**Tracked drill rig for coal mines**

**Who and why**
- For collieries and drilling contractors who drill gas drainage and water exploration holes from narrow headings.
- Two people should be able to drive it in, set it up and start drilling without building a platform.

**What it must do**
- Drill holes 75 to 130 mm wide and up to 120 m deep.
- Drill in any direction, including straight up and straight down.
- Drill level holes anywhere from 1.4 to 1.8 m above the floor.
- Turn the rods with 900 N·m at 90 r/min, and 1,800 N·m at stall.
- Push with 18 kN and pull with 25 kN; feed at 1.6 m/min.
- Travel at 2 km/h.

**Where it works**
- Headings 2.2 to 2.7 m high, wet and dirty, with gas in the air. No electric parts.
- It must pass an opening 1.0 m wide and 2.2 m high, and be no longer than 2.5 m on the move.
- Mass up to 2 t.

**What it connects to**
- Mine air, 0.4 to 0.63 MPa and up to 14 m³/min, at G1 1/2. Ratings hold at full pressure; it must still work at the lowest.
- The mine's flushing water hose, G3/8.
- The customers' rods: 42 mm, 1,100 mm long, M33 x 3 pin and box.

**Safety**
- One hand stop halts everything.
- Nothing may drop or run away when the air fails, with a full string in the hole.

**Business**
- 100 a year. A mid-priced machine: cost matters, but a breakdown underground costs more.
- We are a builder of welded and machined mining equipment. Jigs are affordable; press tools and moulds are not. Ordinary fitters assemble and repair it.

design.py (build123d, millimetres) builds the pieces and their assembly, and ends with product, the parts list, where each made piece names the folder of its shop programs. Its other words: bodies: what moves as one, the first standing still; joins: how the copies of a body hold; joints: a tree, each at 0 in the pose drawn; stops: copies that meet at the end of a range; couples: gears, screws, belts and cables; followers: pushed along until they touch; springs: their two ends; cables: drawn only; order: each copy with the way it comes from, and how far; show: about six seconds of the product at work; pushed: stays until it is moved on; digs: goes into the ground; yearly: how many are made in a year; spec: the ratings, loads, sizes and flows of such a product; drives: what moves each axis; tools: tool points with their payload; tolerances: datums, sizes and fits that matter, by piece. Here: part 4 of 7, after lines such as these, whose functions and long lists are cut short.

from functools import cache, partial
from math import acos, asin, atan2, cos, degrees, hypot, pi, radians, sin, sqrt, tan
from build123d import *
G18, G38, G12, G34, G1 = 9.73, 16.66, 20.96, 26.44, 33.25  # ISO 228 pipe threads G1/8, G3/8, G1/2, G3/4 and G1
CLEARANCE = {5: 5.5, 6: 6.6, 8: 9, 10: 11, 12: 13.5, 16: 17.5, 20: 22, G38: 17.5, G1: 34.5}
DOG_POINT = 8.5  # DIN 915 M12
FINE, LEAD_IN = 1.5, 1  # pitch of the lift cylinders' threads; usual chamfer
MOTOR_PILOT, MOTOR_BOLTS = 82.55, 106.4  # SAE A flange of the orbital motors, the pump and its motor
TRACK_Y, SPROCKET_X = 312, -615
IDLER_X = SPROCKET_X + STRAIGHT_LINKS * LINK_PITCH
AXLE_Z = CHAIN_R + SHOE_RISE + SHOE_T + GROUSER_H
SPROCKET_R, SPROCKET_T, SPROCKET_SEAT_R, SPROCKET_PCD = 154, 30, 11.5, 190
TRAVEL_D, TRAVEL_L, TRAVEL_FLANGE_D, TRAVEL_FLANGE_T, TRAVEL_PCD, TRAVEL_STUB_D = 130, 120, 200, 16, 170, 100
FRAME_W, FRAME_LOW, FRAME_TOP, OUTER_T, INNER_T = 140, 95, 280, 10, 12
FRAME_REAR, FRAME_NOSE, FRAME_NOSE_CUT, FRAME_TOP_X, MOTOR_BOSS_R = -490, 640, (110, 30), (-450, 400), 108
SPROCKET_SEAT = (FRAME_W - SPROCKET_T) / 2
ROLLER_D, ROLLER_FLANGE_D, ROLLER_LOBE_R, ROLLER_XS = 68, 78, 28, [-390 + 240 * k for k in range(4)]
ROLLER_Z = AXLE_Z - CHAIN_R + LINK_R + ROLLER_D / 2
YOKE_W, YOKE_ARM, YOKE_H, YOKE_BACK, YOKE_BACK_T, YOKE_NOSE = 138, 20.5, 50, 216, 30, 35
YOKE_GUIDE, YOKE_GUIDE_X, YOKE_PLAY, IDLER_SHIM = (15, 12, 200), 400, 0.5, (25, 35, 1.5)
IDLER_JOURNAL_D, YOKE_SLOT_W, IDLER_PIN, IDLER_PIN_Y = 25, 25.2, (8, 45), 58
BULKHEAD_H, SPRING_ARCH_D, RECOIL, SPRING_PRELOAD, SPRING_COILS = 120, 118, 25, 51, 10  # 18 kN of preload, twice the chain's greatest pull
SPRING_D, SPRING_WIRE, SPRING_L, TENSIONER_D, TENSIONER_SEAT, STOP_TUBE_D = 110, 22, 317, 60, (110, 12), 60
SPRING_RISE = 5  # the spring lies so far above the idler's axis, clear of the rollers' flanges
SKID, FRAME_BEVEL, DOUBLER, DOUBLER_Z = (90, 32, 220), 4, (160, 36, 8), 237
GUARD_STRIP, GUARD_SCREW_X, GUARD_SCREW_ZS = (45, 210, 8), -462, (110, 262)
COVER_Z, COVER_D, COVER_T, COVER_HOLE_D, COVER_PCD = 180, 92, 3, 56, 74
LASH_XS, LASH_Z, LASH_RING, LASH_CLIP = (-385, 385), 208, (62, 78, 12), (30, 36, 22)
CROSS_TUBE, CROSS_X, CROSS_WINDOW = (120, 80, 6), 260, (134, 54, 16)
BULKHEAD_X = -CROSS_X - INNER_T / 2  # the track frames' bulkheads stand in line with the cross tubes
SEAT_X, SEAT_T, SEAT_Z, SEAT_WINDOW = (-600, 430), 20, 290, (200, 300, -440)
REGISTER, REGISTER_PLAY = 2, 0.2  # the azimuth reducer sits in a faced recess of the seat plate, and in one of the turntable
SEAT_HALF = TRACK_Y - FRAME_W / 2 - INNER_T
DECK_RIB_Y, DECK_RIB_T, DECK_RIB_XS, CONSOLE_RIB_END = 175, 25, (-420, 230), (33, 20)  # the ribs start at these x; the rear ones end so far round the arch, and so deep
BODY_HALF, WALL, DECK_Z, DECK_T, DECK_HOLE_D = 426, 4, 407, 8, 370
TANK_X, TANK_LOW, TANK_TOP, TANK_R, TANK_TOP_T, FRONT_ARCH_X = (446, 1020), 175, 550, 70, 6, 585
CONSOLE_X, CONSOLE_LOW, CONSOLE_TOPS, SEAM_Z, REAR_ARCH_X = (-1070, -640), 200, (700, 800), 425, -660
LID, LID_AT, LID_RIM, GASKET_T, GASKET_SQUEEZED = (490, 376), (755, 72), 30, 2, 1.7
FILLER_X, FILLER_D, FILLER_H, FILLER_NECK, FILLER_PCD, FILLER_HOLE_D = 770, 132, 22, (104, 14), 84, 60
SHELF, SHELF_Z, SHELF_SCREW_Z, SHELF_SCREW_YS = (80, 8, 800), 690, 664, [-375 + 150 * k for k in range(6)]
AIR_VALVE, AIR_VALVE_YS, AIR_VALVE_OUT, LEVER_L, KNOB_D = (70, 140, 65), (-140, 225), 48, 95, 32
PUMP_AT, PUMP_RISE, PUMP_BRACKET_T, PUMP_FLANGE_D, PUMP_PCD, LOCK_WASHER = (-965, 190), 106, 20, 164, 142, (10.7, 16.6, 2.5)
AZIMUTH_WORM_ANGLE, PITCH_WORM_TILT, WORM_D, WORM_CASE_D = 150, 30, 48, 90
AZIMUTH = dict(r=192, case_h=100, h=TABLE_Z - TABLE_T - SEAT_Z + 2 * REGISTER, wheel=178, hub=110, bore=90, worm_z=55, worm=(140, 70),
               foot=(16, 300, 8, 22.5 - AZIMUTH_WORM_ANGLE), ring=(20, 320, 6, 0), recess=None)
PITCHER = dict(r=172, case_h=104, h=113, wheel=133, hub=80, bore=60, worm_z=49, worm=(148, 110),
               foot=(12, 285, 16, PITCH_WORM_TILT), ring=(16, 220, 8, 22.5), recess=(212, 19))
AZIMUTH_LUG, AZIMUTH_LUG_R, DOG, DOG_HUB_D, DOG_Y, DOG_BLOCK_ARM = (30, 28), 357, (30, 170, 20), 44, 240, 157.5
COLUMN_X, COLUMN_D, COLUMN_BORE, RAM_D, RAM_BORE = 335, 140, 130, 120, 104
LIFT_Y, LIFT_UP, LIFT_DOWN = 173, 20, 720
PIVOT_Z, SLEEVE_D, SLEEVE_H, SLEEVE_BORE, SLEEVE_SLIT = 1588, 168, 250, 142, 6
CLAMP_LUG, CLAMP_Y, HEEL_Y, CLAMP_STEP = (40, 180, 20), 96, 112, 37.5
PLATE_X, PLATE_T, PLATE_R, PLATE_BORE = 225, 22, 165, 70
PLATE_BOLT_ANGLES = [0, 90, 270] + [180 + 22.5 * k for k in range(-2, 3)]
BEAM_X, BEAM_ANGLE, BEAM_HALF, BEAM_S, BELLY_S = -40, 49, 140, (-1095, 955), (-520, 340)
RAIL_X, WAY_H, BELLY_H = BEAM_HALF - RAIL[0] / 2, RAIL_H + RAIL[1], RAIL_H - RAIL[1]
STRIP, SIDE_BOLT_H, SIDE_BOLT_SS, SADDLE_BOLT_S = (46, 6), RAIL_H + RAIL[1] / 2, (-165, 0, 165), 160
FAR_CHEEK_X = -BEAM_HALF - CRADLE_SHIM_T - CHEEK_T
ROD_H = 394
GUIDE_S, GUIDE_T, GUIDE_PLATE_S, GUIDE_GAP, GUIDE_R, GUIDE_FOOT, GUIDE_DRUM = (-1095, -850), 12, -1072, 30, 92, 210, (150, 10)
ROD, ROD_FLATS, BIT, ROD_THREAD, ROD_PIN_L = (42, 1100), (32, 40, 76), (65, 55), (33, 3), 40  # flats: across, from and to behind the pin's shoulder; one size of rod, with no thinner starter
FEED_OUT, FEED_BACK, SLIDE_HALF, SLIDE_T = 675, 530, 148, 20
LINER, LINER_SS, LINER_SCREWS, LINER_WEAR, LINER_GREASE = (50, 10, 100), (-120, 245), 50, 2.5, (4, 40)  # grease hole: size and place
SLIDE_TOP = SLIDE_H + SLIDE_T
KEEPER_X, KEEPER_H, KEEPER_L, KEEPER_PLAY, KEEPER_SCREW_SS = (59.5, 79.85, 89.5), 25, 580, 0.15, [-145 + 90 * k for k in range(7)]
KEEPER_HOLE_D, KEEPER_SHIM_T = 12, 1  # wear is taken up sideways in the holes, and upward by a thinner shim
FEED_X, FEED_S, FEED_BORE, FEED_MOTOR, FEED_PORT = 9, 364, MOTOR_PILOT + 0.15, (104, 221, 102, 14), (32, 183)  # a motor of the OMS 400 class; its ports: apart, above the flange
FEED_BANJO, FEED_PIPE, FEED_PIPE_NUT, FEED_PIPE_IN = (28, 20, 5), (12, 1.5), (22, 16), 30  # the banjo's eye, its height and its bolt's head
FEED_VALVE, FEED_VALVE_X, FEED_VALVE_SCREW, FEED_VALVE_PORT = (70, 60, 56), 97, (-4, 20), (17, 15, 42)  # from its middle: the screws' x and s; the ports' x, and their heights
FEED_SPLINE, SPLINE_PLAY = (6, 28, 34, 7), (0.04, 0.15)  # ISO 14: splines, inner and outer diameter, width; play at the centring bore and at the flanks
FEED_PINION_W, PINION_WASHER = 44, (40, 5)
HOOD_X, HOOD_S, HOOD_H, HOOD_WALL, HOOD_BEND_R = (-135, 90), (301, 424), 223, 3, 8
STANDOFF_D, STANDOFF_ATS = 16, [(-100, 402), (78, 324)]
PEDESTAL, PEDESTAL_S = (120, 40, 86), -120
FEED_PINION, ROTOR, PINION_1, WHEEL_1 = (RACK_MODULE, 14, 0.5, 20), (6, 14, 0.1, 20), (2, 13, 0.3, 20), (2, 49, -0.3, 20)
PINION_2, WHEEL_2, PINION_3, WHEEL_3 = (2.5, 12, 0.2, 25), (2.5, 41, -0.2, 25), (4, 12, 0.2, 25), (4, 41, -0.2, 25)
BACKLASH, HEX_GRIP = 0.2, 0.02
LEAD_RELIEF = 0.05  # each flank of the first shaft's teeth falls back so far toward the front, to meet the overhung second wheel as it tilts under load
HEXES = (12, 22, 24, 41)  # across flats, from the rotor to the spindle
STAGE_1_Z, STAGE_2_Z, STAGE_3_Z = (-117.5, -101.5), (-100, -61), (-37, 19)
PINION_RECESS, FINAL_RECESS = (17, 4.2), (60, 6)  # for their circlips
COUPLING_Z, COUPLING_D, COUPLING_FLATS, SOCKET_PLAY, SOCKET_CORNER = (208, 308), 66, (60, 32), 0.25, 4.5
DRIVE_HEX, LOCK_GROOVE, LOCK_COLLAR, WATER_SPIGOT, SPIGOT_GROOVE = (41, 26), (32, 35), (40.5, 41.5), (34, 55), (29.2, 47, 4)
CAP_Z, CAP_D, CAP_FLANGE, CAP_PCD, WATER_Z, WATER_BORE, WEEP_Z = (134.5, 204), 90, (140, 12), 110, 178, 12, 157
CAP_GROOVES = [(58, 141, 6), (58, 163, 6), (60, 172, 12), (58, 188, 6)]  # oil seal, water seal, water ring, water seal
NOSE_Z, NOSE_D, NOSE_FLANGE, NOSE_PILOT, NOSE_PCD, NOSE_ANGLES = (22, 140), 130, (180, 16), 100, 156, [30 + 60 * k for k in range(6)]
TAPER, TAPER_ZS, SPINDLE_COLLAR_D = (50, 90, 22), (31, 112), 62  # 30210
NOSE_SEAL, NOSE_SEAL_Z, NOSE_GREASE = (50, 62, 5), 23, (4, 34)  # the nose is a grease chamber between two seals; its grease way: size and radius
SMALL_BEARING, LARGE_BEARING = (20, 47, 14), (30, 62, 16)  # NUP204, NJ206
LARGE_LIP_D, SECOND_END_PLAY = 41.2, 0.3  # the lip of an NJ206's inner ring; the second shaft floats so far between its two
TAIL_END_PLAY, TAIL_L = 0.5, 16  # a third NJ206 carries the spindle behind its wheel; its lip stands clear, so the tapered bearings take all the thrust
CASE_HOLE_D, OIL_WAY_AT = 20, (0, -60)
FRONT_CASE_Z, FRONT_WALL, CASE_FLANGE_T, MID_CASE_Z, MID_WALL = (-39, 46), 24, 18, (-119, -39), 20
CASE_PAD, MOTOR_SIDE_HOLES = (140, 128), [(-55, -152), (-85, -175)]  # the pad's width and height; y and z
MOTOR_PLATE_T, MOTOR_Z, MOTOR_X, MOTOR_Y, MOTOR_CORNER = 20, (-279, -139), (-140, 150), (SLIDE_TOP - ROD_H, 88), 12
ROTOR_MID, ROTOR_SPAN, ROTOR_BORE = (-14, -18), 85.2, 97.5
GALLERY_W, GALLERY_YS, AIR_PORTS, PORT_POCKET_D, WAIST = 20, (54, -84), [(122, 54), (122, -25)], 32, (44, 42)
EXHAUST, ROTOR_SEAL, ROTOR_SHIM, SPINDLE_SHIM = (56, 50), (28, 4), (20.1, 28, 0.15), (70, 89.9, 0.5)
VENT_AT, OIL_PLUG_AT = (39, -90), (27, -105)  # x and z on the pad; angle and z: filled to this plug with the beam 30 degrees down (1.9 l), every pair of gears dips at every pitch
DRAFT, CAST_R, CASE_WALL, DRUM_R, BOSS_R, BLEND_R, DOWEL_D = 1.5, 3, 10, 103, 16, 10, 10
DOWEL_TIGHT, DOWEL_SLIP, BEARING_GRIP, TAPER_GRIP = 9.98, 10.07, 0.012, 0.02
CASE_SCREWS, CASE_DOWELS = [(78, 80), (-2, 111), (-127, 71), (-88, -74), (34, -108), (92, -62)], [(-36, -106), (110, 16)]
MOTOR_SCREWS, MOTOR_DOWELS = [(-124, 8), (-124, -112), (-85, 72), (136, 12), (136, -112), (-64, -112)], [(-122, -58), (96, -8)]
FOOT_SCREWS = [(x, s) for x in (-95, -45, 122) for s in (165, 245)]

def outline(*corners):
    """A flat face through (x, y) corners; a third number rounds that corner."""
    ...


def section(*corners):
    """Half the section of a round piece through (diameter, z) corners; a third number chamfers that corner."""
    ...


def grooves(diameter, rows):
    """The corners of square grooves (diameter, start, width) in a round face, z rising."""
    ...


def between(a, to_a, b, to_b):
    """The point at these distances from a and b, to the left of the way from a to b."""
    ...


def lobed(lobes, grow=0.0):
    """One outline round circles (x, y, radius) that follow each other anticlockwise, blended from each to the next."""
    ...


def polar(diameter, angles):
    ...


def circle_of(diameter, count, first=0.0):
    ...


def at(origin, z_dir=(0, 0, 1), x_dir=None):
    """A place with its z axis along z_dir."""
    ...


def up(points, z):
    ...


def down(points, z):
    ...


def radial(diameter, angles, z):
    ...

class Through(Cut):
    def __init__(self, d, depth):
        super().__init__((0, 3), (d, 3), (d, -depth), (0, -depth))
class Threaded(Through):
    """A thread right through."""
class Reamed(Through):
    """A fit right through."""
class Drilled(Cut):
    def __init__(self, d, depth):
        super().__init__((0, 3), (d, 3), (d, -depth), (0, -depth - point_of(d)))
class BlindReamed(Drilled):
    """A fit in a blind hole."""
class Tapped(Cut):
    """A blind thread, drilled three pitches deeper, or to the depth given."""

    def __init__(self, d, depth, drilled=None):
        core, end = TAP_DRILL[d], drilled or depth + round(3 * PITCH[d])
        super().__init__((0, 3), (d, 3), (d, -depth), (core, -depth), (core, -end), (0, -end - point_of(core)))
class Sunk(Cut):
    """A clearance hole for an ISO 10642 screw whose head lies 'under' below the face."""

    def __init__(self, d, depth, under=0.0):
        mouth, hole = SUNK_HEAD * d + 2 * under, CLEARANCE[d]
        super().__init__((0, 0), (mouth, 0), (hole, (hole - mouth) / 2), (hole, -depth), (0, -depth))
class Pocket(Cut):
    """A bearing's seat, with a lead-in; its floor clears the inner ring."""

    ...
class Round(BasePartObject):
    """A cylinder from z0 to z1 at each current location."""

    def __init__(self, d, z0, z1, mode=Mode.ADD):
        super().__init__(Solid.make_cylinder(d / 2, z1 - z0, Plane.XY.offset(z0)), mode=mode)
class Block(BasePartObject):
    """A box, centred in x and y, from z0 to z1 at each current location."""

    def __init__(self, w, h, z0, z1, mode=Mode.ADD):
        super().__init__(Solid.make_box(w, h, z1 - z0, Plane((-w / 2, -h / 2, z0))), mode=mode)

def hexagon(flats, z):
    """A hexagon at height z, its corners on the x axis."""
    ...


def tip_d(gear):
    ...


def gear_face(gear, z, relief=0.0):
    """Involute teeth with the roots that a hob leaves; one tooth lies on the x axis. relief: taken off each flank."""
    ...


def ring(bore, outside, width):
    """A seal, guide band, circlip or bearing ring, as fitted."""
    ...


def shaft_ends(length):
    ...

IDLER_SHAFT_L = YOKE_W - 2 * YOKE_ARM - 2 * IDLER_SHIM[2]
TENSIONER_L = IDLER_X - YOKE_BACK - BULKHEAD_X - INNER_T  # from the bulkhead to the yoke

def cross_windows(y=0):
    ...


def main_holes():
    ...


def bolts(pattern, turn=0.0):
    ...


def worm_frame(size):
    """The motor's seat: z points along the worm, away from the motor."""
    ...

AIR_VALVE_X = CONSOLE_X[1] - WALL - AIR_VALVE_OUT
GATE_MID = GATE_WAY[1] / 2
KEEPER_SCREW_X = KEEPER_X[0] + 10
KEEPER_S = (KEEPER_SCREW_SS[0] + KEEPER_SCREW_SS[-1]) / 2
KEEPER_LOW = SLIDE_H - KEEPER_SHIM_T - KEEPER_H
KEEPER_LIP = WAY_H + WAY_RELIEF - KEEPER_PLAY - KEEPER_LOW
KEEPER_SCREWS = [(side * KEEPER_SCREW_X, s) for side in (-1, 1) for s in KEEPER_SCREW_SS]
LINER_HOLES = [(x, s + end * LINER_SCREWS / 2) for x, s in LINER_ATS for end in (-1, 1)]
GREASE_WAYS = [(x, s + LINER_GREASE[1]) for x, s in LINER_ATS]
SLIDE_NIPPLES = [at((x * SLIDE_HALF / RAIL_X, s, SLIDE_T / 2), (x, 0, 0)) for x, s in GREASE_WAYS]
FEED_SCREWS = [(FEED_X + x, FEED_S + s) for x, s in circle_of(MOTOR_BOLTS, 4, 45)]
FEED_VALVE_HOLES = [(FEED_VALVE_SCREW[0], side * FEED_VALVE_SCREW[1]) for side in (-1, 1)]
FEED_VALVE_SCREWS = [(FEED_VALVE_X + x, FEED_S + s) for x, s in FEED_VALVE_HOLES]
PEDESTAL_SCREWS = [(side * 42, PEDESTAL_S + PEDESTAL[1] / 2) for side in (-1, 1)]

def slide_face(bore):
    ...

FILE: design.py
def make_slide():
    with BuildPart() as slide:
        extrude(slide_face(FEED_BORE), SLIDE_T)
        with Locations(down(FOOT_SCREWS + PEDESTAL_SCREWS, 0)):
            Sunk(12, SLIDE_T)
        with Locations(down(FEED_SCREWS, 0)):
            Threaded(12, SLIDE_T)
        with Locations(down(FEED_VALVE_SCREWS, 0)):
            Threaded(8, SLIDE_T)
        with Locations(down(STANDOFF_ATS, 0)):
            Sunk(8, SLIDE_T)
        with Locations(down(KEEPER_SCREWS, 0)):
            Threaded(10, SLIDE_T)
        with Locations(down(LINER_HOLES, 0)):
            Tapped(6, 14)
        with Locations(down(GREASE_WAYS, 0)):
            Drilled(LINER_GREASE[0], SLIDE_T / 2)
        with Locations(SLIDE_NIPPLES):
            Tapped(6, 9, SLIDE_HALF - RAIL_X + 3)
    return slide.part


def make_liner():
    width, thick, length = LINER
    with BuildPart() as liner:
        Block(length, width, 0, thick)
        with Locations(up([(end * LINER_SCREWS / 2, 0) for end in (-1, 1)], thick)):
            Sunk(6, thick, LINER_WEAR)
        with Locations((LINER_GREASE[1], 0, thick)):
            Through(LINER_GREASE[0], thick)
    return liner.part

def make_keeper():
    """x runs along the beam; the lip, at z = 0, hooks under the way."""
    inner, neck, lip = KEEPER_X
    with BuildPart() as keeper:
        extrude(Plane.YZ * outline((inner, 0), (lip, 0), (lip, KEEPER_LIP), (neck, KEEPER_LIP), (neck, KEEPER_H), (inner, KEEPER_H)), KEEPER_L / 2, both=True)
        with Locations(up([(s - KEEPER_S, KEEPER_SCREW_X) for s in KEEPER_SCREW_SS], KEEPER_H)):
            Through(KEEPER_HOLE_D, KEEPER_H)
    return keeper.part


def make_keeper_shim():
    with BuildPart() as shim:
        with Locations((0, KEEPER_SCREW_X)):
            Block(KEEPER_L, 2 * (KEEPER_SCREW_X - KEEPER_X[0]), 0, KEEPER_SHIM_T)
        with Locations(up([(s - KEEPER_S, KEEPER_SCREW_X) for s in KEEPER_SCREW_SS], KEEPER_SHIM_T)):
            Through(CLEARANCE[10], KEEPER_SHIM_T)
    return shim.part


def make_pedestal():
    """A stop under the nose: a knock on the rod can't pry the head off its foot."""
    width, thick, height = PEDESTAL
    low = MOTOR_Y[0]
    with BuildPart() as pedestal:
        with BuildSketch():
            add(outline((-width / 2, low), (width / 2, low), (width / 2, low + height, 6), (-width / 2, low + height, 6)))
            Circle(NOSE_D / 2 + 1.5, mode=Mode.SUBTRACT)
        extrude(amount=thick)
        with Locations([at((x, low, thick / 2), (0, -1, 0)) for x, _ in PEDESTAL_SCREWS]):
            Tapped(12, 24)
    return pedestal.part


FEED_PINION_Z, WASHER_RECESS = SLIDE_T + 1, PINION_WASHER[1] + 1
FEED_SHAFT_L = FEED_PINION_Z + FEED_PINION_W - WASHER_RECESS
FEED_PORTS = [at((-FEED_MOTOR[0] / 2, side * FEED_PORT[0] / 2, -FEED_PORT[1]), (-1, 0, 0)) for side in (-1, 1)]
FEED_PIPE_X, FEED_PIPE_L = FEED_X + (FEED_MOTOR[0] + FEED_BANJO[1]) / 2, FEED_PORT[1] - FEED_PIPE_IN + FEED_PIPE_NUT[1] - FEED_VALVE[2]
FEED_PIPE_ATS = [(FEED_PIPE_X - FEED_VALVE_X, side * FEED_PORT[0] / 2) for side in (-1, 1)]
FEED_VALVE_PORTS = [at((FEED_VALVE_PORT[0], FEED_VALVE[1] / 2, h), (0, 1, 0)) for h in FEED_VALVE_PORT[1:]]


def make_feed_motor():
    """z points down its shaft, from the flange."""
    width, length, d, flange_t = FEED_MOTOR
    with BuildPart() as motor:
        with BuildSketch():
            RectangleRounded(width, width, 14)
        extrude(amount=-flange_t)
        Round(d, -length, 0)
        with Locations((-width / 4, 0)):
            Block(width / 2, 2 * FEED_PORT[0], -length, length - 2 * FEED_PORT[1])
        Round(MOTOR_PILOT, 0, 6)
        with Locations(up(circle_of(MOTOR_BOLTS, 4, 45), 0)):
            Through(CLEARANCE[12], flange_t)
            Round(20, -length, -flange_t, Mode.SUBTRACT)
        with Locations(FEED_PORTS):
            Through(G12, 15)
        Round(40.1, -20, 6, Mode.SUBTRACT)
        Round(70.2, 30 - length - 0.1, -19.9, Mode.SUBTRACT)
    return motor.part


def make_feed_banjo():
    """Its pipe leaves along x."""
    (d, height, head), (nut, length), bore = FEED_BANJO, FEED_PIPE_NUT, FEED_PIPE[0] - 2 * FEED_PIPE[1]
    with BuildPart() as part:
        Round(d, 0, height)
        extrude(hexagon(24, height), head)
        Round(G12, -12, 0)
        with Locations(at((0, 0, height / 2), (1, 0, 0))):
            Round(height - 1, 0, FEED_PIPE_IN)
            Round(FEED_PIPE[0], FEED_PIPE_IN - length, FEED_PIPE_IN, Mode.SUBTRACT)
            Round(bore, 0, FEED_PIPE_IN, Mode.SUBTRACT)
        Round(bore + 2, -12, height - 2, Mode.SUBTRACT)
    return part.part


def make_feed_pipe():
    """Steel, so that no hose lies between the motor and the valve that holds it."""
    d, wall = FEED_PIPE
    with BuildPart() as pipe:
        Round(d, 0, FEED_PIPE_L)
        Round(d - 2 * wall, 0, FEED_PIPE_L, Mode.SUBTRACT)
    return pipe.part


def make_feed_valve():
    """Each of its two cartridges shuts one line of the motor until the other line has pressure."""
    (width, length, height), (nut, nut_l) = FEED_VALVE, FEED_PIPE_NUT
    with BuildPart() as valve:
        Block(width, length, 0, height)
        with Locations(up(FEED_PIPE_ATS, height)):
            Round(nut - 4, 0, nut_l)
            Round(FEED_PIPE[0], 0, nut_l, Mode.SUBTRACT)
            Through(FEED_PIPE[0] - 2 * FEED_PIPE[1], 12)
        with Locations(FEED_VALVE_PORTS):
            Round(nut, -length - 24, -length)
            Through(G38, 14)
        with Locations(up(FEED_VALVE_HOLES, height)):
            Through(CLEARANCE[8], height)
    return valve.part


def splines(play=0.0):
    """The outline of the splines alone, as a star."""
    count, _, outer, width = FEED_SPLINE
    tip, half = outer / 2 + 2 * play, (width + play) / 2
    corners = [(tip, -half), (tip, half), (half / tan(pi / count), half)]
    return [(x * cos(a) - y * sin(a), x * sin(a) + y * cos(a)) for a in (2 * pi * k / count for k in range(count)) for x, y in corners]


def make_feed_shaft():
    with BuildPart() as shaft:
        Round(70, 30 - FEED_MOTOR[1], -20)
        Round(40, -20, FEED_PINION_Z)
        Round(FEED_SPLINE[1], 0, FEED_SHAFT_L - 0.5)
        extrude(outline(*splines()), FEED_SHAFT_L - 0.5)
        with Locations((0, 0, FEED_SHAFT_L - 0.5)):
            Through(8, 20)
    return shaft.part


def make_feed_pinion():
    with BuildPart() as pinion:
        extrude(gear_face(FEED_PINION, 0), FEED_PINION_W)
        Round(FEED_SPLINE[1] + SPLINE_PLAY[0], 0, FEED_PINION_W, Mode.SUBTRACT)
        Round(PINION_WASHER[0] + 1, FEED_PINION_W - WASHER_RECESS, FEED_PINION_W, Mode.SUBTRACT)
        extrude(outline(*splines(SPLINE_PLAY[1])), FEED_PINION_W, mode=Mode.SUBTRACT)
    return pinion.part


def make_pinion_washer():
    d, thick = PINION_WASHER
    with BuildPart() as washer:
        Round(d, 0, thick)
        with Locations((0, 0, thick)):
            Sunk(8, thick)
    return washer.part


def cover_plan(inset):
    (left, right), (front, rear) = HOOD_X, HOOD_S
    r = HOOD_BEND_R + HOOD_WALL - inset
    return outline((left + inset, front), (right - inset, front), (right - inset, rear - inset, r), (left + inset, rear - inset, r))


COVER_NOTCH = (FEED_S - FEED_VALVE[1] / 2 - 4, FEED_S + FEED_VALVE[1] / 2 + 4, FEED_VALVE[2] + 14)  # from s to s, and how high: the holding valve stands here


def make_feed_cover():
    with BuildPart() as cover:
        extrude(cover_plan(0), HOOD_H - 1)
        extrude(cover_plan(HOOD_WALL), HOOD_H, mode=Mode.SUBTRACT)
        with Locations((HOOD_X[1], sum(COVER_NOTCH[:2]) / 2)):
            Block(4 * HOOD_WALL, COVER_NOTCH[1] - COVER_NOTCH[0], 0, COVER_NOTCH[2], Mode.SUBTRACT)
    return cover.part


def make_feed_cover_top():
    with BuildPart() as top:
        extrude(cover_plan(0), HOOD_WALL)
        with Locations(up(STANDOFF_ATS, HOOD_WALL)):
            Through(CLEARANCE[8] + 1, HOOD_WALL)
    return top.part


def make_standoff():
    with BuildPart() as post:
        Round(STANDOFF_D, 0, HOOD_H)
        with Locations(up([(0, 0)], HOOD_H) + down([(0, 0)], 0)):
            Tapped(8, 18)
    return post.part


# ================================================================ head
def span(pinion, wheel):
    return pinion[0] * (pinion[1] + wheel[1]) / 2


DRIVE_AT, IDLE_AT = ((ROTOR_MID[0] + side * ROTOR_SPAN / 2, ROTOR_MID[1]) for side in (-1, 1))
SECOND_AT = (-span(PINION_3, WHEEL_3), 0)
FIRST_AT = between(SECOND_AT, span(PINION_2, WHEEL_2), DRIVE_AT, span(PINION_1, WHEEL_1))
RATIOS = [WHEEL_1[1] / PINION_1[1], WHEEL_2[1] / PINION_2[1], WHEEL_3[1] / PINION_3[1]]
GEAR_ROOM = [(0, 0, DRUM_R - CASE_WALL), (*FIRST_AT, tip_d(WHEEL_1) / 2 + 6), (*SECOND_AT, tip_d(WHEEL_2) / 2 + 6)]
FINAL_ROOM = [(0, 0, tip_d(WHEEL_3) / 2 + 6), (*SECOND_AT, LARGE_BEARING[1] / 2 + 6)]
DRUM, FIRST_DRUM, SECOND_DRUM = ((x, y, r + CASE_WALL) for x, y, r in GEAR_ROOM)
BOSSES = [(x, y, BOSS_R) for x, y in CASE_SCREWS + CASE_DOWELS]
CASE_LOBES = [BOSSES[0], DRUM, BOSSES[1], FIRST_DRUM, BOSSES[2], SECOND_DRUM, BOSSES[3], DRUM, BOSSES[6], DRUM, BOSSES[4], DRUM, BOSSES[5], DRUM, BOSSES[7], DRUM]
SPOT_FACE = (20, 2)


def drafted(plan, z0, z1, grow=0.0):
    """The outline plan(grow) at z0, drawn to z1 with the foundry's draft."""
    ends = (plan(grow).moved(Pos(0, 0, z0)), plan(grow - abs(z1 - z0) * tan(radians(DRAFT))).moved(Pos(0, 0, z1)))
    return Solid.make_loft([end.outer_wire() for end in ends], ruled=True)


def rounded_top(solid, radius):
    return solid.fillet(radius, solid.edges().group_by(Axis.Z)[-1])


def gear_room(lobes, rear, floor, stock=0.0):
    return rounded_top(drafted(partial(lobed, lobes), rear - stock, floor, stock * tan(radians(DRAFT))), CAST_R)


def front_case_casting(stock=0.0):
    rear, front = FRONT_CASE_Z
    with BuildPart() as case:
        add(rounded_top(drafted(partial(lobed, CASE_LOBES), rear - stock, rear + CASE_FLANGE_T, stock * tan(radians(DRAFT))), 2))
        add(drafted(partial(lobed, FINAL_ROOM), rear, front + stock, CASE_WALL - 2))
        add(gear_room(FINAL_ROOM, rear, front - FRONT_WALL, stock), mode=Mode.SUBTRACT)
    return case.part


def make_front_case():
    rear, front = FRONT_CASE_Z
    with BuildPart() as case:
        add(front_case_casting())
        Round(NOSE_PILOT, rear, front, Mode.SUBTRACT)
        with Locations(down([SECOND_AT], front - FRONT_WALL)):
            Pocket(LARGE_BEARING)
        with Locations(up([SECOND_AT], front)):
            Tapped(6, FRONT_WALL - LARGE_BEARING[2] + 2)  # greases that bearing, which stands above the oil in an up-hole
        with Locations(up(polar(NOSE_PCD, NOSE_ANGLES), front)):
            Threaded(10, FRONT_WALL)
        with Locations(up(CASE_SCREWS, rear + CASE_FLANGE_T)):
            Through(CLEARANCE[10], CASE_FLANGE_T)
            Through(*SPOT_FACE)
        with Locations(down(CASE_DOWELS, rear)):
            Reamed(DOWEL_SLIP, CASE_FLANGE_T)
    return case.part


def pad_face(grow):
    half, top = CASE_PAD[0] / 2 + grow, CASE_PAD[1] + grow
    return outline((-half, 60), (half, 60), (half, top, 6 + grow), (-half, top, 6 + grow))


def mid_case_casting(stock=0.0):
    rear, front = MID_CASE_Z
    with BuildPart() as case:
        for plan in (partial(lobed, CASE_LOBES), pad_face):
            add(drafted(plan, rear - stock, front + stock, 2 + stock * tan(radians(DRAFT))))
        add(gear_room(GEAR_ROOM, rear, front - MID_WALL, stock), mode=Mode.SUBTRACT)
    return case.part


def on_drum(angle, z):
    return radial(2 * DRUM_R + 4, [angle], z)[0]


VENT_PLACE = at((VENT_AT[0], CASE_PAD[1] + 2, VENT_AT[1]), (0, 1, 0))


def make_mid_case():
    rear, front = MID_CASE_Z
    floor = front - MID_WALL
    with BuildPart() as case:
        add(mid_case_casting())
        with Locations(up([SECOND_AT, (0, 0)], front)):
            Pocket(LARGE_BEARING, clear=MID_WALL - LARGE_BEARING[2])
        with Locations(down([FIRST_AT], floor)):
            Pocket(SMALL_BEARING)
        with Locations(up(CASE_SCREWS, front)):
            Through(CLEARANCE[10], front - rear)
        with Locations(up(CASE_DOWELS, front)):
            Reamed(DOWEL_TIGHT, front - rear)
        with Locations(up([OIL_WAY_AT, FIRST_AT], front)):
            Through(CASE_HOLE_D, MID_WALL + 1)  # both join the two oil baths; the second lets the press's anvil reach the first shaft
        with Locations(VENT_PLACE):
            Tapped(G38, 14, CASE_PAD[1] / 2 - 8)
        with Locations(on_drum(*OIL_PLUG_AT)):
            Threaded(G38, CASE_WALL + 4)
    return case.part


def motor_face(grow=0.0, foot=0.0):
    (left, right), (low, top) = MOTOR_X, MOTOR_Y
    r = MOTOR_CORNER + grow
    return outline((left - grow, low - foot - grow, r), (right + grow, low - foot - grow, r), (right + grow, top + grow, r), (left - grow, top + grow, r))


def motor_room(stock=0.0):
    """Both rotor bores, and the galleries that lead from the two air ports to the mesh."""
    x, y = ROTOR_MID
    with BuildSketch() as room:
        with Locations(DRIVE_AT, IDLE_AT):
            Circle(ROTOR_BORE / 2 - stock)
        with Locations([(x, y + side * WAIST[1]) for side in (-1, 1)]):
            SlotOverall(WAIST[0] + 24, WAIST[0] - 8, rotation=90)
        for gallery_y, (port_x, _) in zip(GALLERY_YS, AIR_PORTS):
            with Locations(((x + port_x) / 2, gallery_y)):
                SlotCenterToCenter(port_x - x, GALLERY_W)
        with Locations((AIR_PORTS[1][0], (GALLERY_YS[1] + AIR_PORTS[1][1]) / 2)):
            SlotCenterToCenter(AIR_PORTS[1][1] - GALLERY_YS[1], GALLERY_W, rotation=90)
        with Locations(AIR_PORTS):
            Circle(PORT_POCKET_D / 2)
    return room.sketch


def motor_casting(stock=0.0):
    """Parted at its middle; its foot has stock to be milled flat."""
    rear, front = MOTOR_Z
    with BuildPart() as body:
        for end in (rear - stock, front + stock):
            add(drafted(partial(motor_face, foot=4), (rear + front) / 2, end))
    return body.part


def make_motor_body():
    rear, front = MOTOR_Z
    with BuildPart() as body:
        add(motor_casting())
        split(bisect_by=Plane((0, MOTOR_Y[0], 0), z_dir=(0, 1, 0)))
        extrude(motor_room().moved(Pos(0, 0, rear)), front - rear, mode=Mode.SUBTRACT)
        with Locations(up(MOTOR_SCREWS, front)):
            Through(CLEARANCE[10], front - rear)
        with Locations(up(MOTOR_DOWELS, front) + down(MOTOR_DOWELS, rear)):
            BlindReamed(DOWEL_TIGHT, 17)
        with Locations([at((x, MOTOR_Y[0], -s), (0, -1, 0)) for x, s in FOOT_SCREWS]):
            Tapped(12, 19)
        with Locations([at((MOTOR_X[1], y, z), (1, 0, 0)) for y, z in MOTOR_SIDE_HOLES]):
            Tapped(6, 9)
    return body.part


def motor_plate_face():
    with BuildSketch() as face:
        add(motor_face(-2))
        add(lobed(CASE_LOBES, 2))
    return face.sketch


ROTOR_SEAL_Z = SMALL_BEARING[2] + 1


def make_motor_plate():
    """Between the motor and the gears; z = 0 faces the rotors."""
    with BuildPart() as plate:
        extrude(motor_plate_face(), MOTOR_PLATE_T)
        with Locations(down([DRIVE_AT], 0)):
            Through(22, MOTOR_PLATE_T)
            Round(ROTOR_SEAL[0], -ROTOR_SEAL_Z - ROTOR_SEAL[1], 0, Mode.SUBTRACT)
        with Locations(down([DRIVE_AT, IDLE_AT], 0) + up([FIRST_AT], MOTOR_PLATE_T)):
            Pocket(SMALL_BEARING)
        with Locations(up(CASE_SCREWS + MOTOR_SCREWS, MOTOR_PLATE_T)):
            Threaded(10, MOTOR_PLATE_T)
        with Locations(up(CASE_DOWELS + MOTOR_DOWELS, MOTOR_PLATE_T)):
            Reamed(DOWEL_SLIP, MOTOR_PLATE_T)
    return plate.part


def make_port_plate():
    """The motor's rear cover; its top faces the rotors."""
    with BuildPart() as plate:
        extrude(motor_face(-2), MOTOR_PLATE_T)
        with Locations(up([DRIVE_AT, IDLE_AT], MOTOR_PLATE_T)):
            Pocket(SMALL_BEARING)
        with Locations(up(MOTOR_SCREWS, MOTOR_PLATE_T)):
            Through(CLEARANCE[10], MOTOR_PLATE_T)
        with Locations(up(MOTOR_DOWELS, MOTOR_PLATE_T)):
            Reamed(DOWEL_SLIP, MOTOR_PLATE_T)
        with Locations(up(AIR_PORTS, MOTOR_PLATE_T)):
            Threaded(G1, MOTOR_PLATE_T)
    return plate.part


def make_nose():
    """The seal at its rear end keeps the bearings' grease in, and lets what is too much out into the gears' oil."""
    (rear, front), seat, (flange_d, flange_t), (bore, d, width) = NOSE_Z, FRONT_CASE_Z[1], NOSE_FLANGE, NOSE_SEAL
    lip, relief, mouth = (bore + d) / 2, TAPER[1] - 12, NOSE_SEAL_Z + width
    with BuildPart() as nose:
        revolve(section((lip, rear), (NOSE_PILOT - 0.04, rear, LEAD_IN), (NOSE_PILOT - 0.04, seat), (flange_d, seat), (flange_d, seat + flange_t, 2), (NOSE_D, seat + flange_t),
                        (NOSE_D, front, LEAD_IN), (TAPER[1], front, LEAD_IN), (TAPER[1], TAPER_ZS[0]), (relief, TAPER_ZS[0]), (relief, mouth), (d, mouth, 0.5), (d, NOSE_SEAL_Z), (lip, NOSE_SEAL_Z)), Axis.Z)
        with Locations(up(polar(NOSE_PCD, NOSE_ANGLES), seat + flange_t)):
            Through(CLEARANCE[10], flange_t)
        with Locations(up(circle_of(CAP_PCD, 6, 30), front)):
            Tapped(8, 17)
    return nose.part


NOSE_NIPPLE_Z = NOSE_Z[1] + CAP_FLANGE[1] / 2
NOSE_NIPPLE = radial(CAP_FLANGE[0], [180], NOSE_NIPPLE_Z)


def make_swivel_cap():
    (rear, front), seat, (flange_d, flange_t), bore = CAP_Z, NOSE_Z[1], CAP_FLANGE, TAPER[0] + 0.6
    with BuildPart() as cap:
        revolve(section((TAPER[1] - 14, rear), (TAPER[1] - 0.06, rear, 0.5), (TAPER[1] - 0.06, seat), (flange_d, seat), (flange_d, seat + flange_t, 2), (CAP_D, seat + flange_t),
                        (CAP_D, front, 4), (bore, front, 0.5), *grooves(bore, CAP_GROOVES)[::-1], (bore, rear + 3, 0.5), (TAPER[1] - 14, rear + 3)), Axis.Z)
        with Locations(up(circle_of(CAP_PCD, 6, 30), seat + flange_t)):
            Through(CLEARANCE[8], flange_t)
        with Locations(radial(CAP_D, [0], WATER_Z)):
            Tapped(G38, 10, 14)
            Through(8, CAP_D / 2)
        with Locations(radial(CAP_D, [270], WEEP_Z)):
            Through(4, CAP_D / 2)
        with Locations(NOSE_NIPPLE):
            Tapped(6, 9, flange_d / 2 - NOSE_GREASE[1])
        with Locations(down([(-NOSE_GREASE[1], 0)], rear + 3)):
            Drilled(NOSE_GREASE[0], NOSE_NIPPLE_Z - rear - 3)
    return cap.part


CIRCLIPS = {12: (10, 9.6, 1), 24: (22, 21, 1.2), 41: (40, 37.5, 1.75)}  # for each hexagon, DIN 471: shaft, groove, thickness


def clip_groove(flats):
    return {1: 1.3, 1.2: 1.3, 1.75: 1.85}[CIRCLIPS[flats][2]]


def clipped_end(flats, z):
    """The corners of a shaft's rear end: a stub with a circlip groove, and the blank of a hexagon that starts at z."""
    d, groove, _ = CIRCLIPS[flats]
    end = z - clip_groove(flats) - max(2.5, d / 10)
    return [(0, end), (d, end, 0.5), *grooves(d, [(groove, z - clip_groove(flats), clip_groove(flats))])[:3], (hex_blank(flats), z, 0.5)]


def hex_blank(flats):
    return round(flats * 1.11, 1)


class Flats(BasePartObject):
    """Mills a hexagon from z0 to z1."""

    def __init__(self, flats, z0, z1):
        super().__init__(Solid.make_cylinder(flats, z1 - z0, Plane.XY.offset(z0)).cut(Solid.extrude(hexagon(flats, z0), (0, 0, z1 - z0))), mode=Mode.SUBTRACT)


SPINDLE_END, SEAL_LAND_D = COUPLING_Z[0] + WATER_SPIGOT[1], TAPER[0] - 0.1
TAIL_D, TAIL_SHOULDER = LARGE_BEARING[0] + BEARING_GRIP, MID_CASE_Z[1] + TAIL_END_PLAY
FINAL_HEX_Z, PINION_HEX_Z = (STAGE_3_Z[0] + FINAL_RECESS[1], STAGE_3_Z[1]), (STAGE_1_Z[0], STAGE_1_Z[1] - PINION_RECESS[1])
LOCK_SCREW_L, SOCKET_L, LOCK_BORE = 16, DRIVE_HEX[1] + 2, LOCK_COLLAR[0] + 0.2


def lock_screws(diameter):
    """Their dogs stand in the spindle's groove and take the pull; the hexagon takes the torque, either way."""
    return radial(diameter, (30, 150, 270), COUPLING_Z[0] + LOCK_GROOVE[1] - DOG_POINT / 2 - 0.1)


def make_spindle():
    d, flats, nose, spigot = TAPER[0] + TAPER_GRIP, HEXES[3], COUPLING_Z[0], WATER_SPIGOT[0] - 0.1
    collar = TAPER_ZS[0] + TAPER[2], TAPER_ZS[1]
    tail = [(0, TAIL_SHOULDER - TAIL_L), (TAIL_D, TAIL_SHOULDER - TAIL_L, 0.5), (TAIL_D, TAIL_SHOULDER), (CIRCLIPS[flats][0], TAIL_SHOULDER, 0.5)]
    land = [(SEAL_LAND_D - 2, STAGE_3_Z[1]), (SEAL_LAND_D, NOSE_Z[0]), (SEAL_LAND_D, TAPER_ZS[0] - 1), (d, TAPER_ZS[0] - 1)]  # its cone leads the nose's seal on
    ahead = [(hex_blank(DRIVE_HEX[0]), 0), (hex_blank(DRIVE_HEX[0]), DRIVE_HEX[1], LEAD_IN), (LOCK_GROOVE[0], DRIVE_HEX[1]), LOCK_GROOVE, (LOCK_COLLAR[0], LOCK_GROOVE[1]), (*LOCK_COLLAR, 0.5),
             (spigot, LOCK_COLLAR[1]), *grooves(spigot, [SPIGOT_GROOVE]), (spigot, WATER_SPIGOT[1], LEAD_IN), (0, WATER_SPIGOT[1])]
    with BuildPart() as spindle:
        revolve(section(*tail, *clipped_end(flats, FINAL_HEX_Z[0])[2:], (hex_blank(flats), STAGE_3_Z[1]), *land, (d, collar[0]), (SPINDLE_COLLAR_D, collar[0]), (SPINDLE_COLLAR_D, collar[1]),
                        (d, collar[1]), (d, CAP_Z[0] + 2), (SEAL_LAND_D, CAP_Z[0] + 2), (SEAL_LAND_D, nose, LEAD_IN), *[(c[0], nose + c[1], *c[2:]) for c in ahead]), Axis.Z)
        Flats(flats, *FINAL_HEX_Z)
        Flats(DRIVE_HEX[0], nose, nose + DRIVE_HEX[1])
        with Locations((0, 0, SPINDLE_END)):
            Drilled(WATER_BORE, SPINDLE_END - WATER_Z + 8)
        with Locations(radial(d, [0], WATER_Z)):
            Through(8, d)
    return spindle.part


def coupling_socket():
    return outline(*[(x, y, SOCKET_CORNER) for x, y in circle_of((DRIVE_HEX[0] + SOCKET_PLAY) / cos(pi / 6), 6)]).moved(Pos(0, 0, COUPLING_Z[0]))


def make_coupling():
    (rear, front), (flats, length), thread = COUPLING_Z, COUPLING_FLATS, ROD_THREAD[0]
    bore, step = LOCK_BORE, COUPLING_Z[0] + LOCK_COLLAR[1] + 0.5
    with BuildPart() as coupling:
        revolve(section((bore, rear), (COUPLING_D, rear, 2), (COUPLING_D, front, 2), (thread, front), (thread, front - ROD_PIN_L - 2), (WATER_SPIGOT[0], front - ROD_PIN_L - 2),
                        (WATER_SPIGOT[0], step, 1.5), (bore, step)), Axis.Z)
        extrude(coupling_socket(), SOCKET_L, mode=Mode.SUBTRACT)
        Flats(flats, front - length, front)
        with Locations(lock_screws(COUPLING_D)):
            Threaded(12, (COUPLING_D - bore) / 2 + 2)
    return coupling.part


def hex_gear(gear, flats, zs):
    with BuildPart() as part:
        extrude(gear_face(gear, zs[0]), zs[1] - zs[0] - 0.2)
        extrude(hexagon(flats - HEX_GRIP, zs[0]), zs[1] - zs[0], mode=Mode.SUBTRACT)
    return part.part


def make_motor_pinion():
    with BuildPart() as part:
        add(hex_gear(PINION_1, HEXES[0], STAGE_1_Z))
        Round(PINION_RECESS[0], PINION_HEX_Z[1], STAGE_1_Z[1], Mode.SUBTRACT)
    return part.part


def make_first_wheel():
    """Its hub reaches back to the bearing."""
    with BuildPart() as part:
        add(hex_gear(WHEEL_1, HEXES[1], STAGE_1_Z))
        Round(29, MID_CASE_Z[0] + 0.2, STAGE_1_Z[0])
        extrude(hexagon(HEXES[1] - HEX_GRIP, MID_CASE_Z[0]), STAGE_1_Z[1] - MID_CASE_Z[0], mode=Mode.SUBTRACT)
    return part.part


def make_second_wheel():
    return hex_gear(WHEEL_2, HEXES[2], STAGE_2_Z)


def make_final_wheel():
    with BuildPart() as part:
        add(hex_gear(WHEEL_3, HEXES[3], STAGE_3_Z))
        Round(FINAL_RECESS[0], STAGE_3_Z[0], FINAL_HEX_Z[0], Mode.SUBTRACT)
    return part.part


MID_FLOOR = MID_CASE_Z[1] - MID_WALL
FIRST_TEETH_Z, SECOND_TEETH_Z = (STAGE_1_Z[1], STAGE_2_Z[1] + 1), (STAGE_3_Z[0] - 0.5, STAGE_3_Z[1] + 1)


def make_first_shaft():
    d, rear, flats, (z0, z1) = SMALL_BEARING[0] + BEARING_GRIP, MID_CASE_Z[0], HEXES[1], FIRST_TEETH_Z
    with BuildPart() as shaft:
        revolve(section((0, rear - 13), (d, rear - 13, 0.5), (d, rear), (hex_blank(flats), rear), (hex_blank(flats), z0), (24.5, z0), (24.5, MID_FLOOR), (d, MID_FLOOR),
                        (d, MID_FLOOR + 13, 0.5), (0, MID_FLOOR + 13)), Axis.Z)
        loft([gear_face(PINION_2, z0), gear_face(PINION_2, z1, LEAD_RELIEF)], ruled=True)
        Flats(flats, rear, z0)
    return shaft.part


def make_second_shaft():
    d, flats, (z0, z1) = LARGE_BEARING[0] + BEARING_GRIP, HEXES[2], SECOND_TEETH_Z
    rear, front = MID_CASE_Z[1], FRONT_CASE_Z[1] - FRONT_WALL
    with BuildPart() as shaft:
        revolve(section(*clipped_end(flats, STAGE_2_Z[0]), (hex_blank(flats), STAGE_2_Z[1]), (d, STAGE_2_Z[1], 0.5), (d, rear), (38, rear), (38, front - SECOND_END_PLAY), (d, front - SECOND_END_PLAY),
                        (d, front + 15, 0.5), (0, front + 15)), Axis.Z)
        extrude(gear_face(PINION_3, z0), z1 - z0)
        Flats(flats, *STAGE_2_Z)
    return shaft.part


ROTOR_Z = (MOTOR_Z[0] + ROTOR_SHIM[2], MOTOR_Z[1] - ROTOR_SHIM[2])  # a shim under each bearing's inner ring holds the rotors off the plates


def rotor(front_corners):
    d, (z0, z1) = SMALL_BEARING[0] + BEARING_GRIP, ROTOR_Z
    with BuildPart() as part:
        revolve(section((0, z0 - 13), (d, z0 - 13, 0.5), *front_corners), Axis.Z)
        extrude(gear_face(ROTOR, z0), z1 - z0)
    return part.part


def make_idle_rotor():
    return rotor([(SMALL_BEARING[0] + BEARING_GRIP, ROTOR_Z[1] + 13, 0.5), (0, ROTOR_Z[1] + 13)])


def make_drive_rotor():
    d, flats, (z0, z1) = SMALL_BEARING[0] + BEARING_GRIP, HEXES[0], PINION_HEX_Z
    stub = [(c[0], 2 * z1 - c[1], *c[2:]) for c in clipped_end(flats, z1)[::-1]]
    with BuildPart() as part:
        add(rotor([(d, z0, 0.5), (hex_blank(flats), z0), *stub]))
        Flats(flats, z0, z1)
    return part.part


def meshing(turn, driver, driver_at, driven, driven_at):
    """How far a gear is turned so that it meshes with one that is turned so far."""
    way = degrees(atan2(driven_at[1] - driver_at[1], driven_at[0] - driver_at[0]))
    return way + 180 + 180 / driven[1] - (turn - way) * driver[1] / driven[1]


def circlip(flats):
    d, groove, thick = CIRCLIPS[flats]
    return ring(groove, 1.15 * d + 3, thick)


# ================================================================ where each copy stands
SIDES = (-1, 1)  # near and far track; rear and front column


def upright(y):
    """For a plate drawn in x and z; it reaches from y toward -y."""
    return at((0, y, 0), (0, -1, 0), (1, 0, 0))


def across(x):
    """For a plate drawn in y and z; it reaches from x toward +x."""
    return at((x, 0, 0), (1, 0, 0), (0, 1, 0))


def outward(side, x, y, z):
    """On a track's side, y from its middle; z points out from the rig."""
    return at((x, side * (TRACK_Y + y), z), (0, side, 0), (1, 0, 0))


def on(frames, places):
    return [frame * place for frame in frames for place in places]


def lifted(*heights):
    return [Pos(0, 0, z) for z in heights]


FLIP = Rot(180, 0, 0)
CROSS_TUBES = [upright(SEAT_HALF) * Pos(s * CROSS_X, SEAT_Z - SEAT_T - CROSS_TUBE[1] / 2) for s in SIDES]
DECK_RIBS = [upright(s * DECK_RIB_Y + DECK_RIB_T / 2) for s in SIDES]
DRIVES = [outward(s, SPROCKET_X, -FRAME_W / 2, AXLE_Z) for s in SIDES]
ROLLERS = [outward(s, x, 0, ROLLER_Z) for s in SIDES for x in ROLLER_XS]
IDLERS = [outward(s, IDLER_X, 0, AXLE_Z) for s in SIDES]
TENSIONERS = [at((BULKHEAD_X + INNER_T, s * TRACK_Y, AXLE_Z + SPRING_RISE), (1, 0, 0), (0, s, 0)) for s in SIDES]
FRAME_COVERS = [outward(s, 0, FRAME_W / 2 + OUTER_T, COVER_Z) for s in SIDES]
LASHINGS = [at((x, s * (TRACK_Y + FRAME_W / 2 + OUTER_T), LASH_Z), (0, s, 0), (-s, 0, 0)) for s in SIDES for x in LASH_XS]
AZIMUTH_PLACE = Pos(0, 0, SEAT_Z - REGISTER) * Rot(0, 0, AZIMUTH_WORM_ANGLE)
PITCH_PLACE = at((PLATE_X, 0, PIVOT_Z), (-1, 0, 0), (0, sin(radians(PITCH_WORM_TILT)), -cos(radians(PITCH_WORM_TILT))))
ORBITALS = [AZIMUTH_PLACE * worm_frame(AZIMUTH), PITCH_PLACE * worm_frame(PITCHER)]
DOG_PLACE = Pos(0, DOG_Y, DECK_Z)
LID_PLACE = Pos(*LID_AT, TANK_TOP + GASKET_SQUEEZED)
FILLER_PLACE = Pos(FILLER_X, LID_AT[1], TANK_TOP + GASKET_SQUEEZED + WALL)

PANEL, FRONT_WALL_PLACE = across(CONSOLE_X[0] + WALL), across(CONSOLE_X[1])
AIR_VALVES = [Pos(AIR_VALVE_X, y, SHELF_Z) for y in AIR_VALVE_YS]
PUMP_PLACE = at((*PUMP_AT, CONSOLE_LOW + WALL + PUMP_RISE), (0, -1, 0), (1, 0, 0))
COLUMNS = [Pos(s * COLUMN_X, 0, 0) for s in SIDES]
LIFTS = [Pos(s * COLUMN_X, LIFT_Y, 0) for s in SIDES]
CARRIAGES = [Pos(0, 0, PIVOT_Z) * Rot(0, turn, 0) for turn in (180, 0)]
SLEEVES = on(CARRIAGES, [Pos(COLUMN_X, 0, 0)])
TRUNNIONS = on(CARRIAGES, [at((PLATE_X, 0, 0), (-1, 0, 0), (0, 1, 0))])
BEAM = Pos(BEAM_X, 0, PIVOT_Z) * Rot(BEAM_ANGLE, 0, 0)
HEAD = BEAM * Pos(0, 0, ROD_H) * Rot(90, 0, 0)
FEED_PLACE = BEAM * at((FEED_X, FEED_S, SLIDE_TOP), (0, 0, -1), (-1, 0, 0))
FEED_VALVE_PLACE = BEAM * Pos(FEED_VALVE_X, FEED_S, SLIDE_TOP)
KEEPERS = [BEAM * Pos(0, KEEPER_S, KEEPER_LOW) * Rot(0, 0, -90 * s) for s in SIDES]
FAR_BEARING_PLACE = BEAM * at((FAR_CHEEK_X, 0, 0), (-1, 0, 0), (0, 1, 0))
GUIDE_PLACE = HEAD * Pos(0, 0, -GUIDE_PLATE_S)
GATE_PLACE = GUIDE_PLACE * Pos(0, 0, GATE_MID - GUIDE_T - GUIDE_GAP)
SECOND_TURN = meshing(0, WHEEL_3, (0, 0), PINION_3, SECOND_AT)
FIRST_TURN = meshing(SECOND_TURN, WHEEL_2, SECOND_AT, PINION_2, FIRST_AT)
DRIVE_TURN = meshing(FIRST_TURN, WHEEL_1, FIRST_AT, PINION_1, DRIVE_AT)
IDLE_TURN = meshing(DRIVE_TURN, ROTOR, DRIVE_AT, ROTOR, IDLE_AT)
SECOND, FIRST, DRIVE, IDLE = (HEAD * Pos(*centre) * Rot(0, 0, turn) for centre, turn in ((SECOND_AT, SECOND_TURN), (FIRST_AT, FIRST_TURN), (DRIVE_AT, DRIVE_TURN), (IDLE_AT, IDLE_TURN)))
ROTOR_BEARINGS = on([DRIVE, IDLE], lifted(MOTOR_Z[0] - SMALL_BEARING[2], MOTOR_Z[1]))
FIRST_BEARINGS = on([FIRST], lifted(MID_CASE_Z[0] - SMALL_BEARING[2], MID_FLOOR))
SECOND_OUTERS, SECOND_INNERS = (on([SECOND], [Pos(0, 0, MID_CASE_Z[1]) * FLIP, Pos(0, 0, FRONT_CASE_Z[1] - FRONT_WALL - play)]) for play in (0, SECOND_END_PLAY))
SPINDLE_BEARINGS = on([HEAD], [Pos(0, 0, TAPER_ZS[0] + TAPER[2]) * FLIP, Pos(0, 0, TAPER_ZS[1])])
PORT_PLATE_Z = MOTOR_Z[0] - MOTOR_PLATE_T


def along_beam(x, s, h):
    """For a bar whose z runs to the rear of the beam."""
    return BEAM * at((x, s, h), (0, 1, 0), (1, 0, 0))


def beside_beam(*xs):
    return [BEAM * at((x, s, SIDE_BOLT_H), (x, 0, 0)) for x in xs for s in SIDE_BOLT_SS]


def bulkheads(x):
    return [across(x) * Pos(s * TRACK_Y, FRAME_TOP - OUTER_T - BULKHEAD_H / 2) for s in SIDES]


def bush_places(width):
    return [Pos(0, 0, width / 2), Pos(0, 0, -width / 2) * Rot(0, 180, 0)]


def clamp_lug_place(side):
    return at((side * (SLEEVE_SLIT + CLAMP_LUG[2]) / 2, -(SLEEVE_D + CLAMP_LUG[0]) / 2, 0), (0, 0, 1), (0, 1, 0))


PLACES = {
    # chassis
    "Outer track plate": [upright(s * (TRACK_Y + (FRAME_W + OUTER_T) / 2) + OUTER_T / 2) for s in SIDES],
    "Inner track plate": [upright(s * (SEAT_HALF + INNER_T / 2) + INNER_T / 2) for s in SIDES],
    "Track frame top": [Pos(sum(FRAME_TOP_X) / 2, s * TRACK_Y, FRAME_TOP - OUTER_T) for s in SIDES],
    "Track bulkhead": bulkheads(BULKHEAD_X),
    "Spring bulkhead": bulkheads(CROSS_X - INNER_T / 2),
    "Yoke guide": [across(YOKE_GUIDE_X) * Pos(s * TRACK_Y + y * (FRAME_W - YOKE_GUIDE[0]) / 2, AXLE_Z + z * ((YOKE_H + YOKE_GUIDE[1]) / 2 + YOKE_PLAY)) for s in SIDES for y in SIDES for z in SIDES],
    "Carrier skid": [upright(s * TRACK_Y) * Pos(0, FRAME_TOP) for s in SIDES],
    "Frame doubler": [upright(s * (TRACK_Y + FRAME_W / 2 + OUTER_T + DOUBLER[2] / 2) + DOUBLER[2] / 2) * Pos(0, DOUBLER_Z) for s in SIDES],
    "Cross tube": CROSS_TUBES[1:],
    "Hose tube": CROSS_TUBES[:1],
    "Tube grommet": on(on(CROSS_TUBES[:1], cross_windows()), lifted(-CROSS_TUBE[2])),
    "Hose grommet": on(on(CROSS_TUBES, main_holes()), lifted(-CROSS_TUBE[2])),
    "Seat plate": [Pos(0, 0, SEAT_Z - SEAT_T)],
    "Lashing clip": LASHINGS,
    "Lashing ring": on(LASHINGS, lifted(LASH_RING[2] / 2 + 2)),
    "Frame cover": FRAME_COVERS,
    "Frame cover screw": on(FRAME_COVERS, up(circle_of(COVER_PCD, 2, 90), COVER_T)),
    "Guard strip": [upright(s * (TRACK_Y + FRAME_W / 2 + OUTER_T + GUARD_STRIP[2] / 2) + GUARD_STRIP[2] / 2) for s in SIDES],
    "Guard screw": [outward(s, GUARD_SCREW_X, FRAME_W / 2 + OUTER_T + GUARD_STRIP[2], z) for s in SIDES for z in GUARD_SCREW_ZS],
    # running gear
    "Track": [upright(s * TRACK_Y) for s in SIDES],
    "Travel motor": DRIVES,
    "Travel hub": DRIVES,
    "Travel motor screw": on(DRIVES, down(circle_of(TRAVEL_PCD, 8), -INNER_T)),
    "Sprocket": on(DRIVES, lifted(SPROCKET_SEAT)),
    "Sprocket screw": on(DRIVES, up(circle_of(SPROCKET_PCD, 8), SPROCKET_SEAT + SPROCKET_T)),
    "Roller": ROLLERS,
    "Roller shaft": ROLLERS,
    "Roller bolt": on(ROLLERS, up([(0, 0)], FRAME_W / 2 + OUTER_T) + down([(0, 0)], -FRAME_W / 2 - INNER_T)),
    "Idler": IDLERS,
    "Idler shim": on(IDLERS, shaft_ends(IDLER_SHAFT_L)),
    "Idler shaft": IDLERS,
    "Idler pin": [Pos(IDLER_X, s * TRACK_Y + y * IDLER_PIN_Y, AXLE_Z - IDLER_PIN[1] / 2) for s in SIDES for y in SIDES],
    "Idler yoke": [Pos(IDLER_X, s * TRACK_Y, AXLE_Z - YOKE_H / 2) for s in SIDES],
    "Track tensioner": TENSIONERS,
    "Recoil spring": on(TENSIONERS, lifted(TENSIONER_L - SPRING_L)),
    "Tensioner nut": on(TENSIONERS, lifted(TENSIONER_L + YOKE_BACK_T)),
    "Tensioner screw": on(TENSIONERS, down([(0, 0)], -INNER_T)),
    # slewing reducers
    "Azimuth housing": [AZIMUTH_PLACE],
    "Azimuth ring": lifted(SEAT_Z - REGISTER),
    "Azimuth worm": ORBITALS[:1],
    "Azimuth bolt": on([AZIMUTH_PLACE], down(bolts(AZIMUTH["foot"]), REGISTER - SEAT_T)),
    "Pitch housing": [PITCH_PLACE],
    "Pitch ring": [BEAM * at((PLATE_X - BEAM_X, 0, 0), (-1, 0, 0), (0, 1, 0))],
    "Pitch worm": ORBITALS[1:],
    "Pitch housing screw": on([CARRIAGES[1] * across(PLATE_X)], up(polar(PITCHER["foot"][1], PLATE_BOLT_ANGLES), PLATE_T)),
    "Slewing motor": ORBITALS,
    "Slewing motor shaft": ORBITALS,
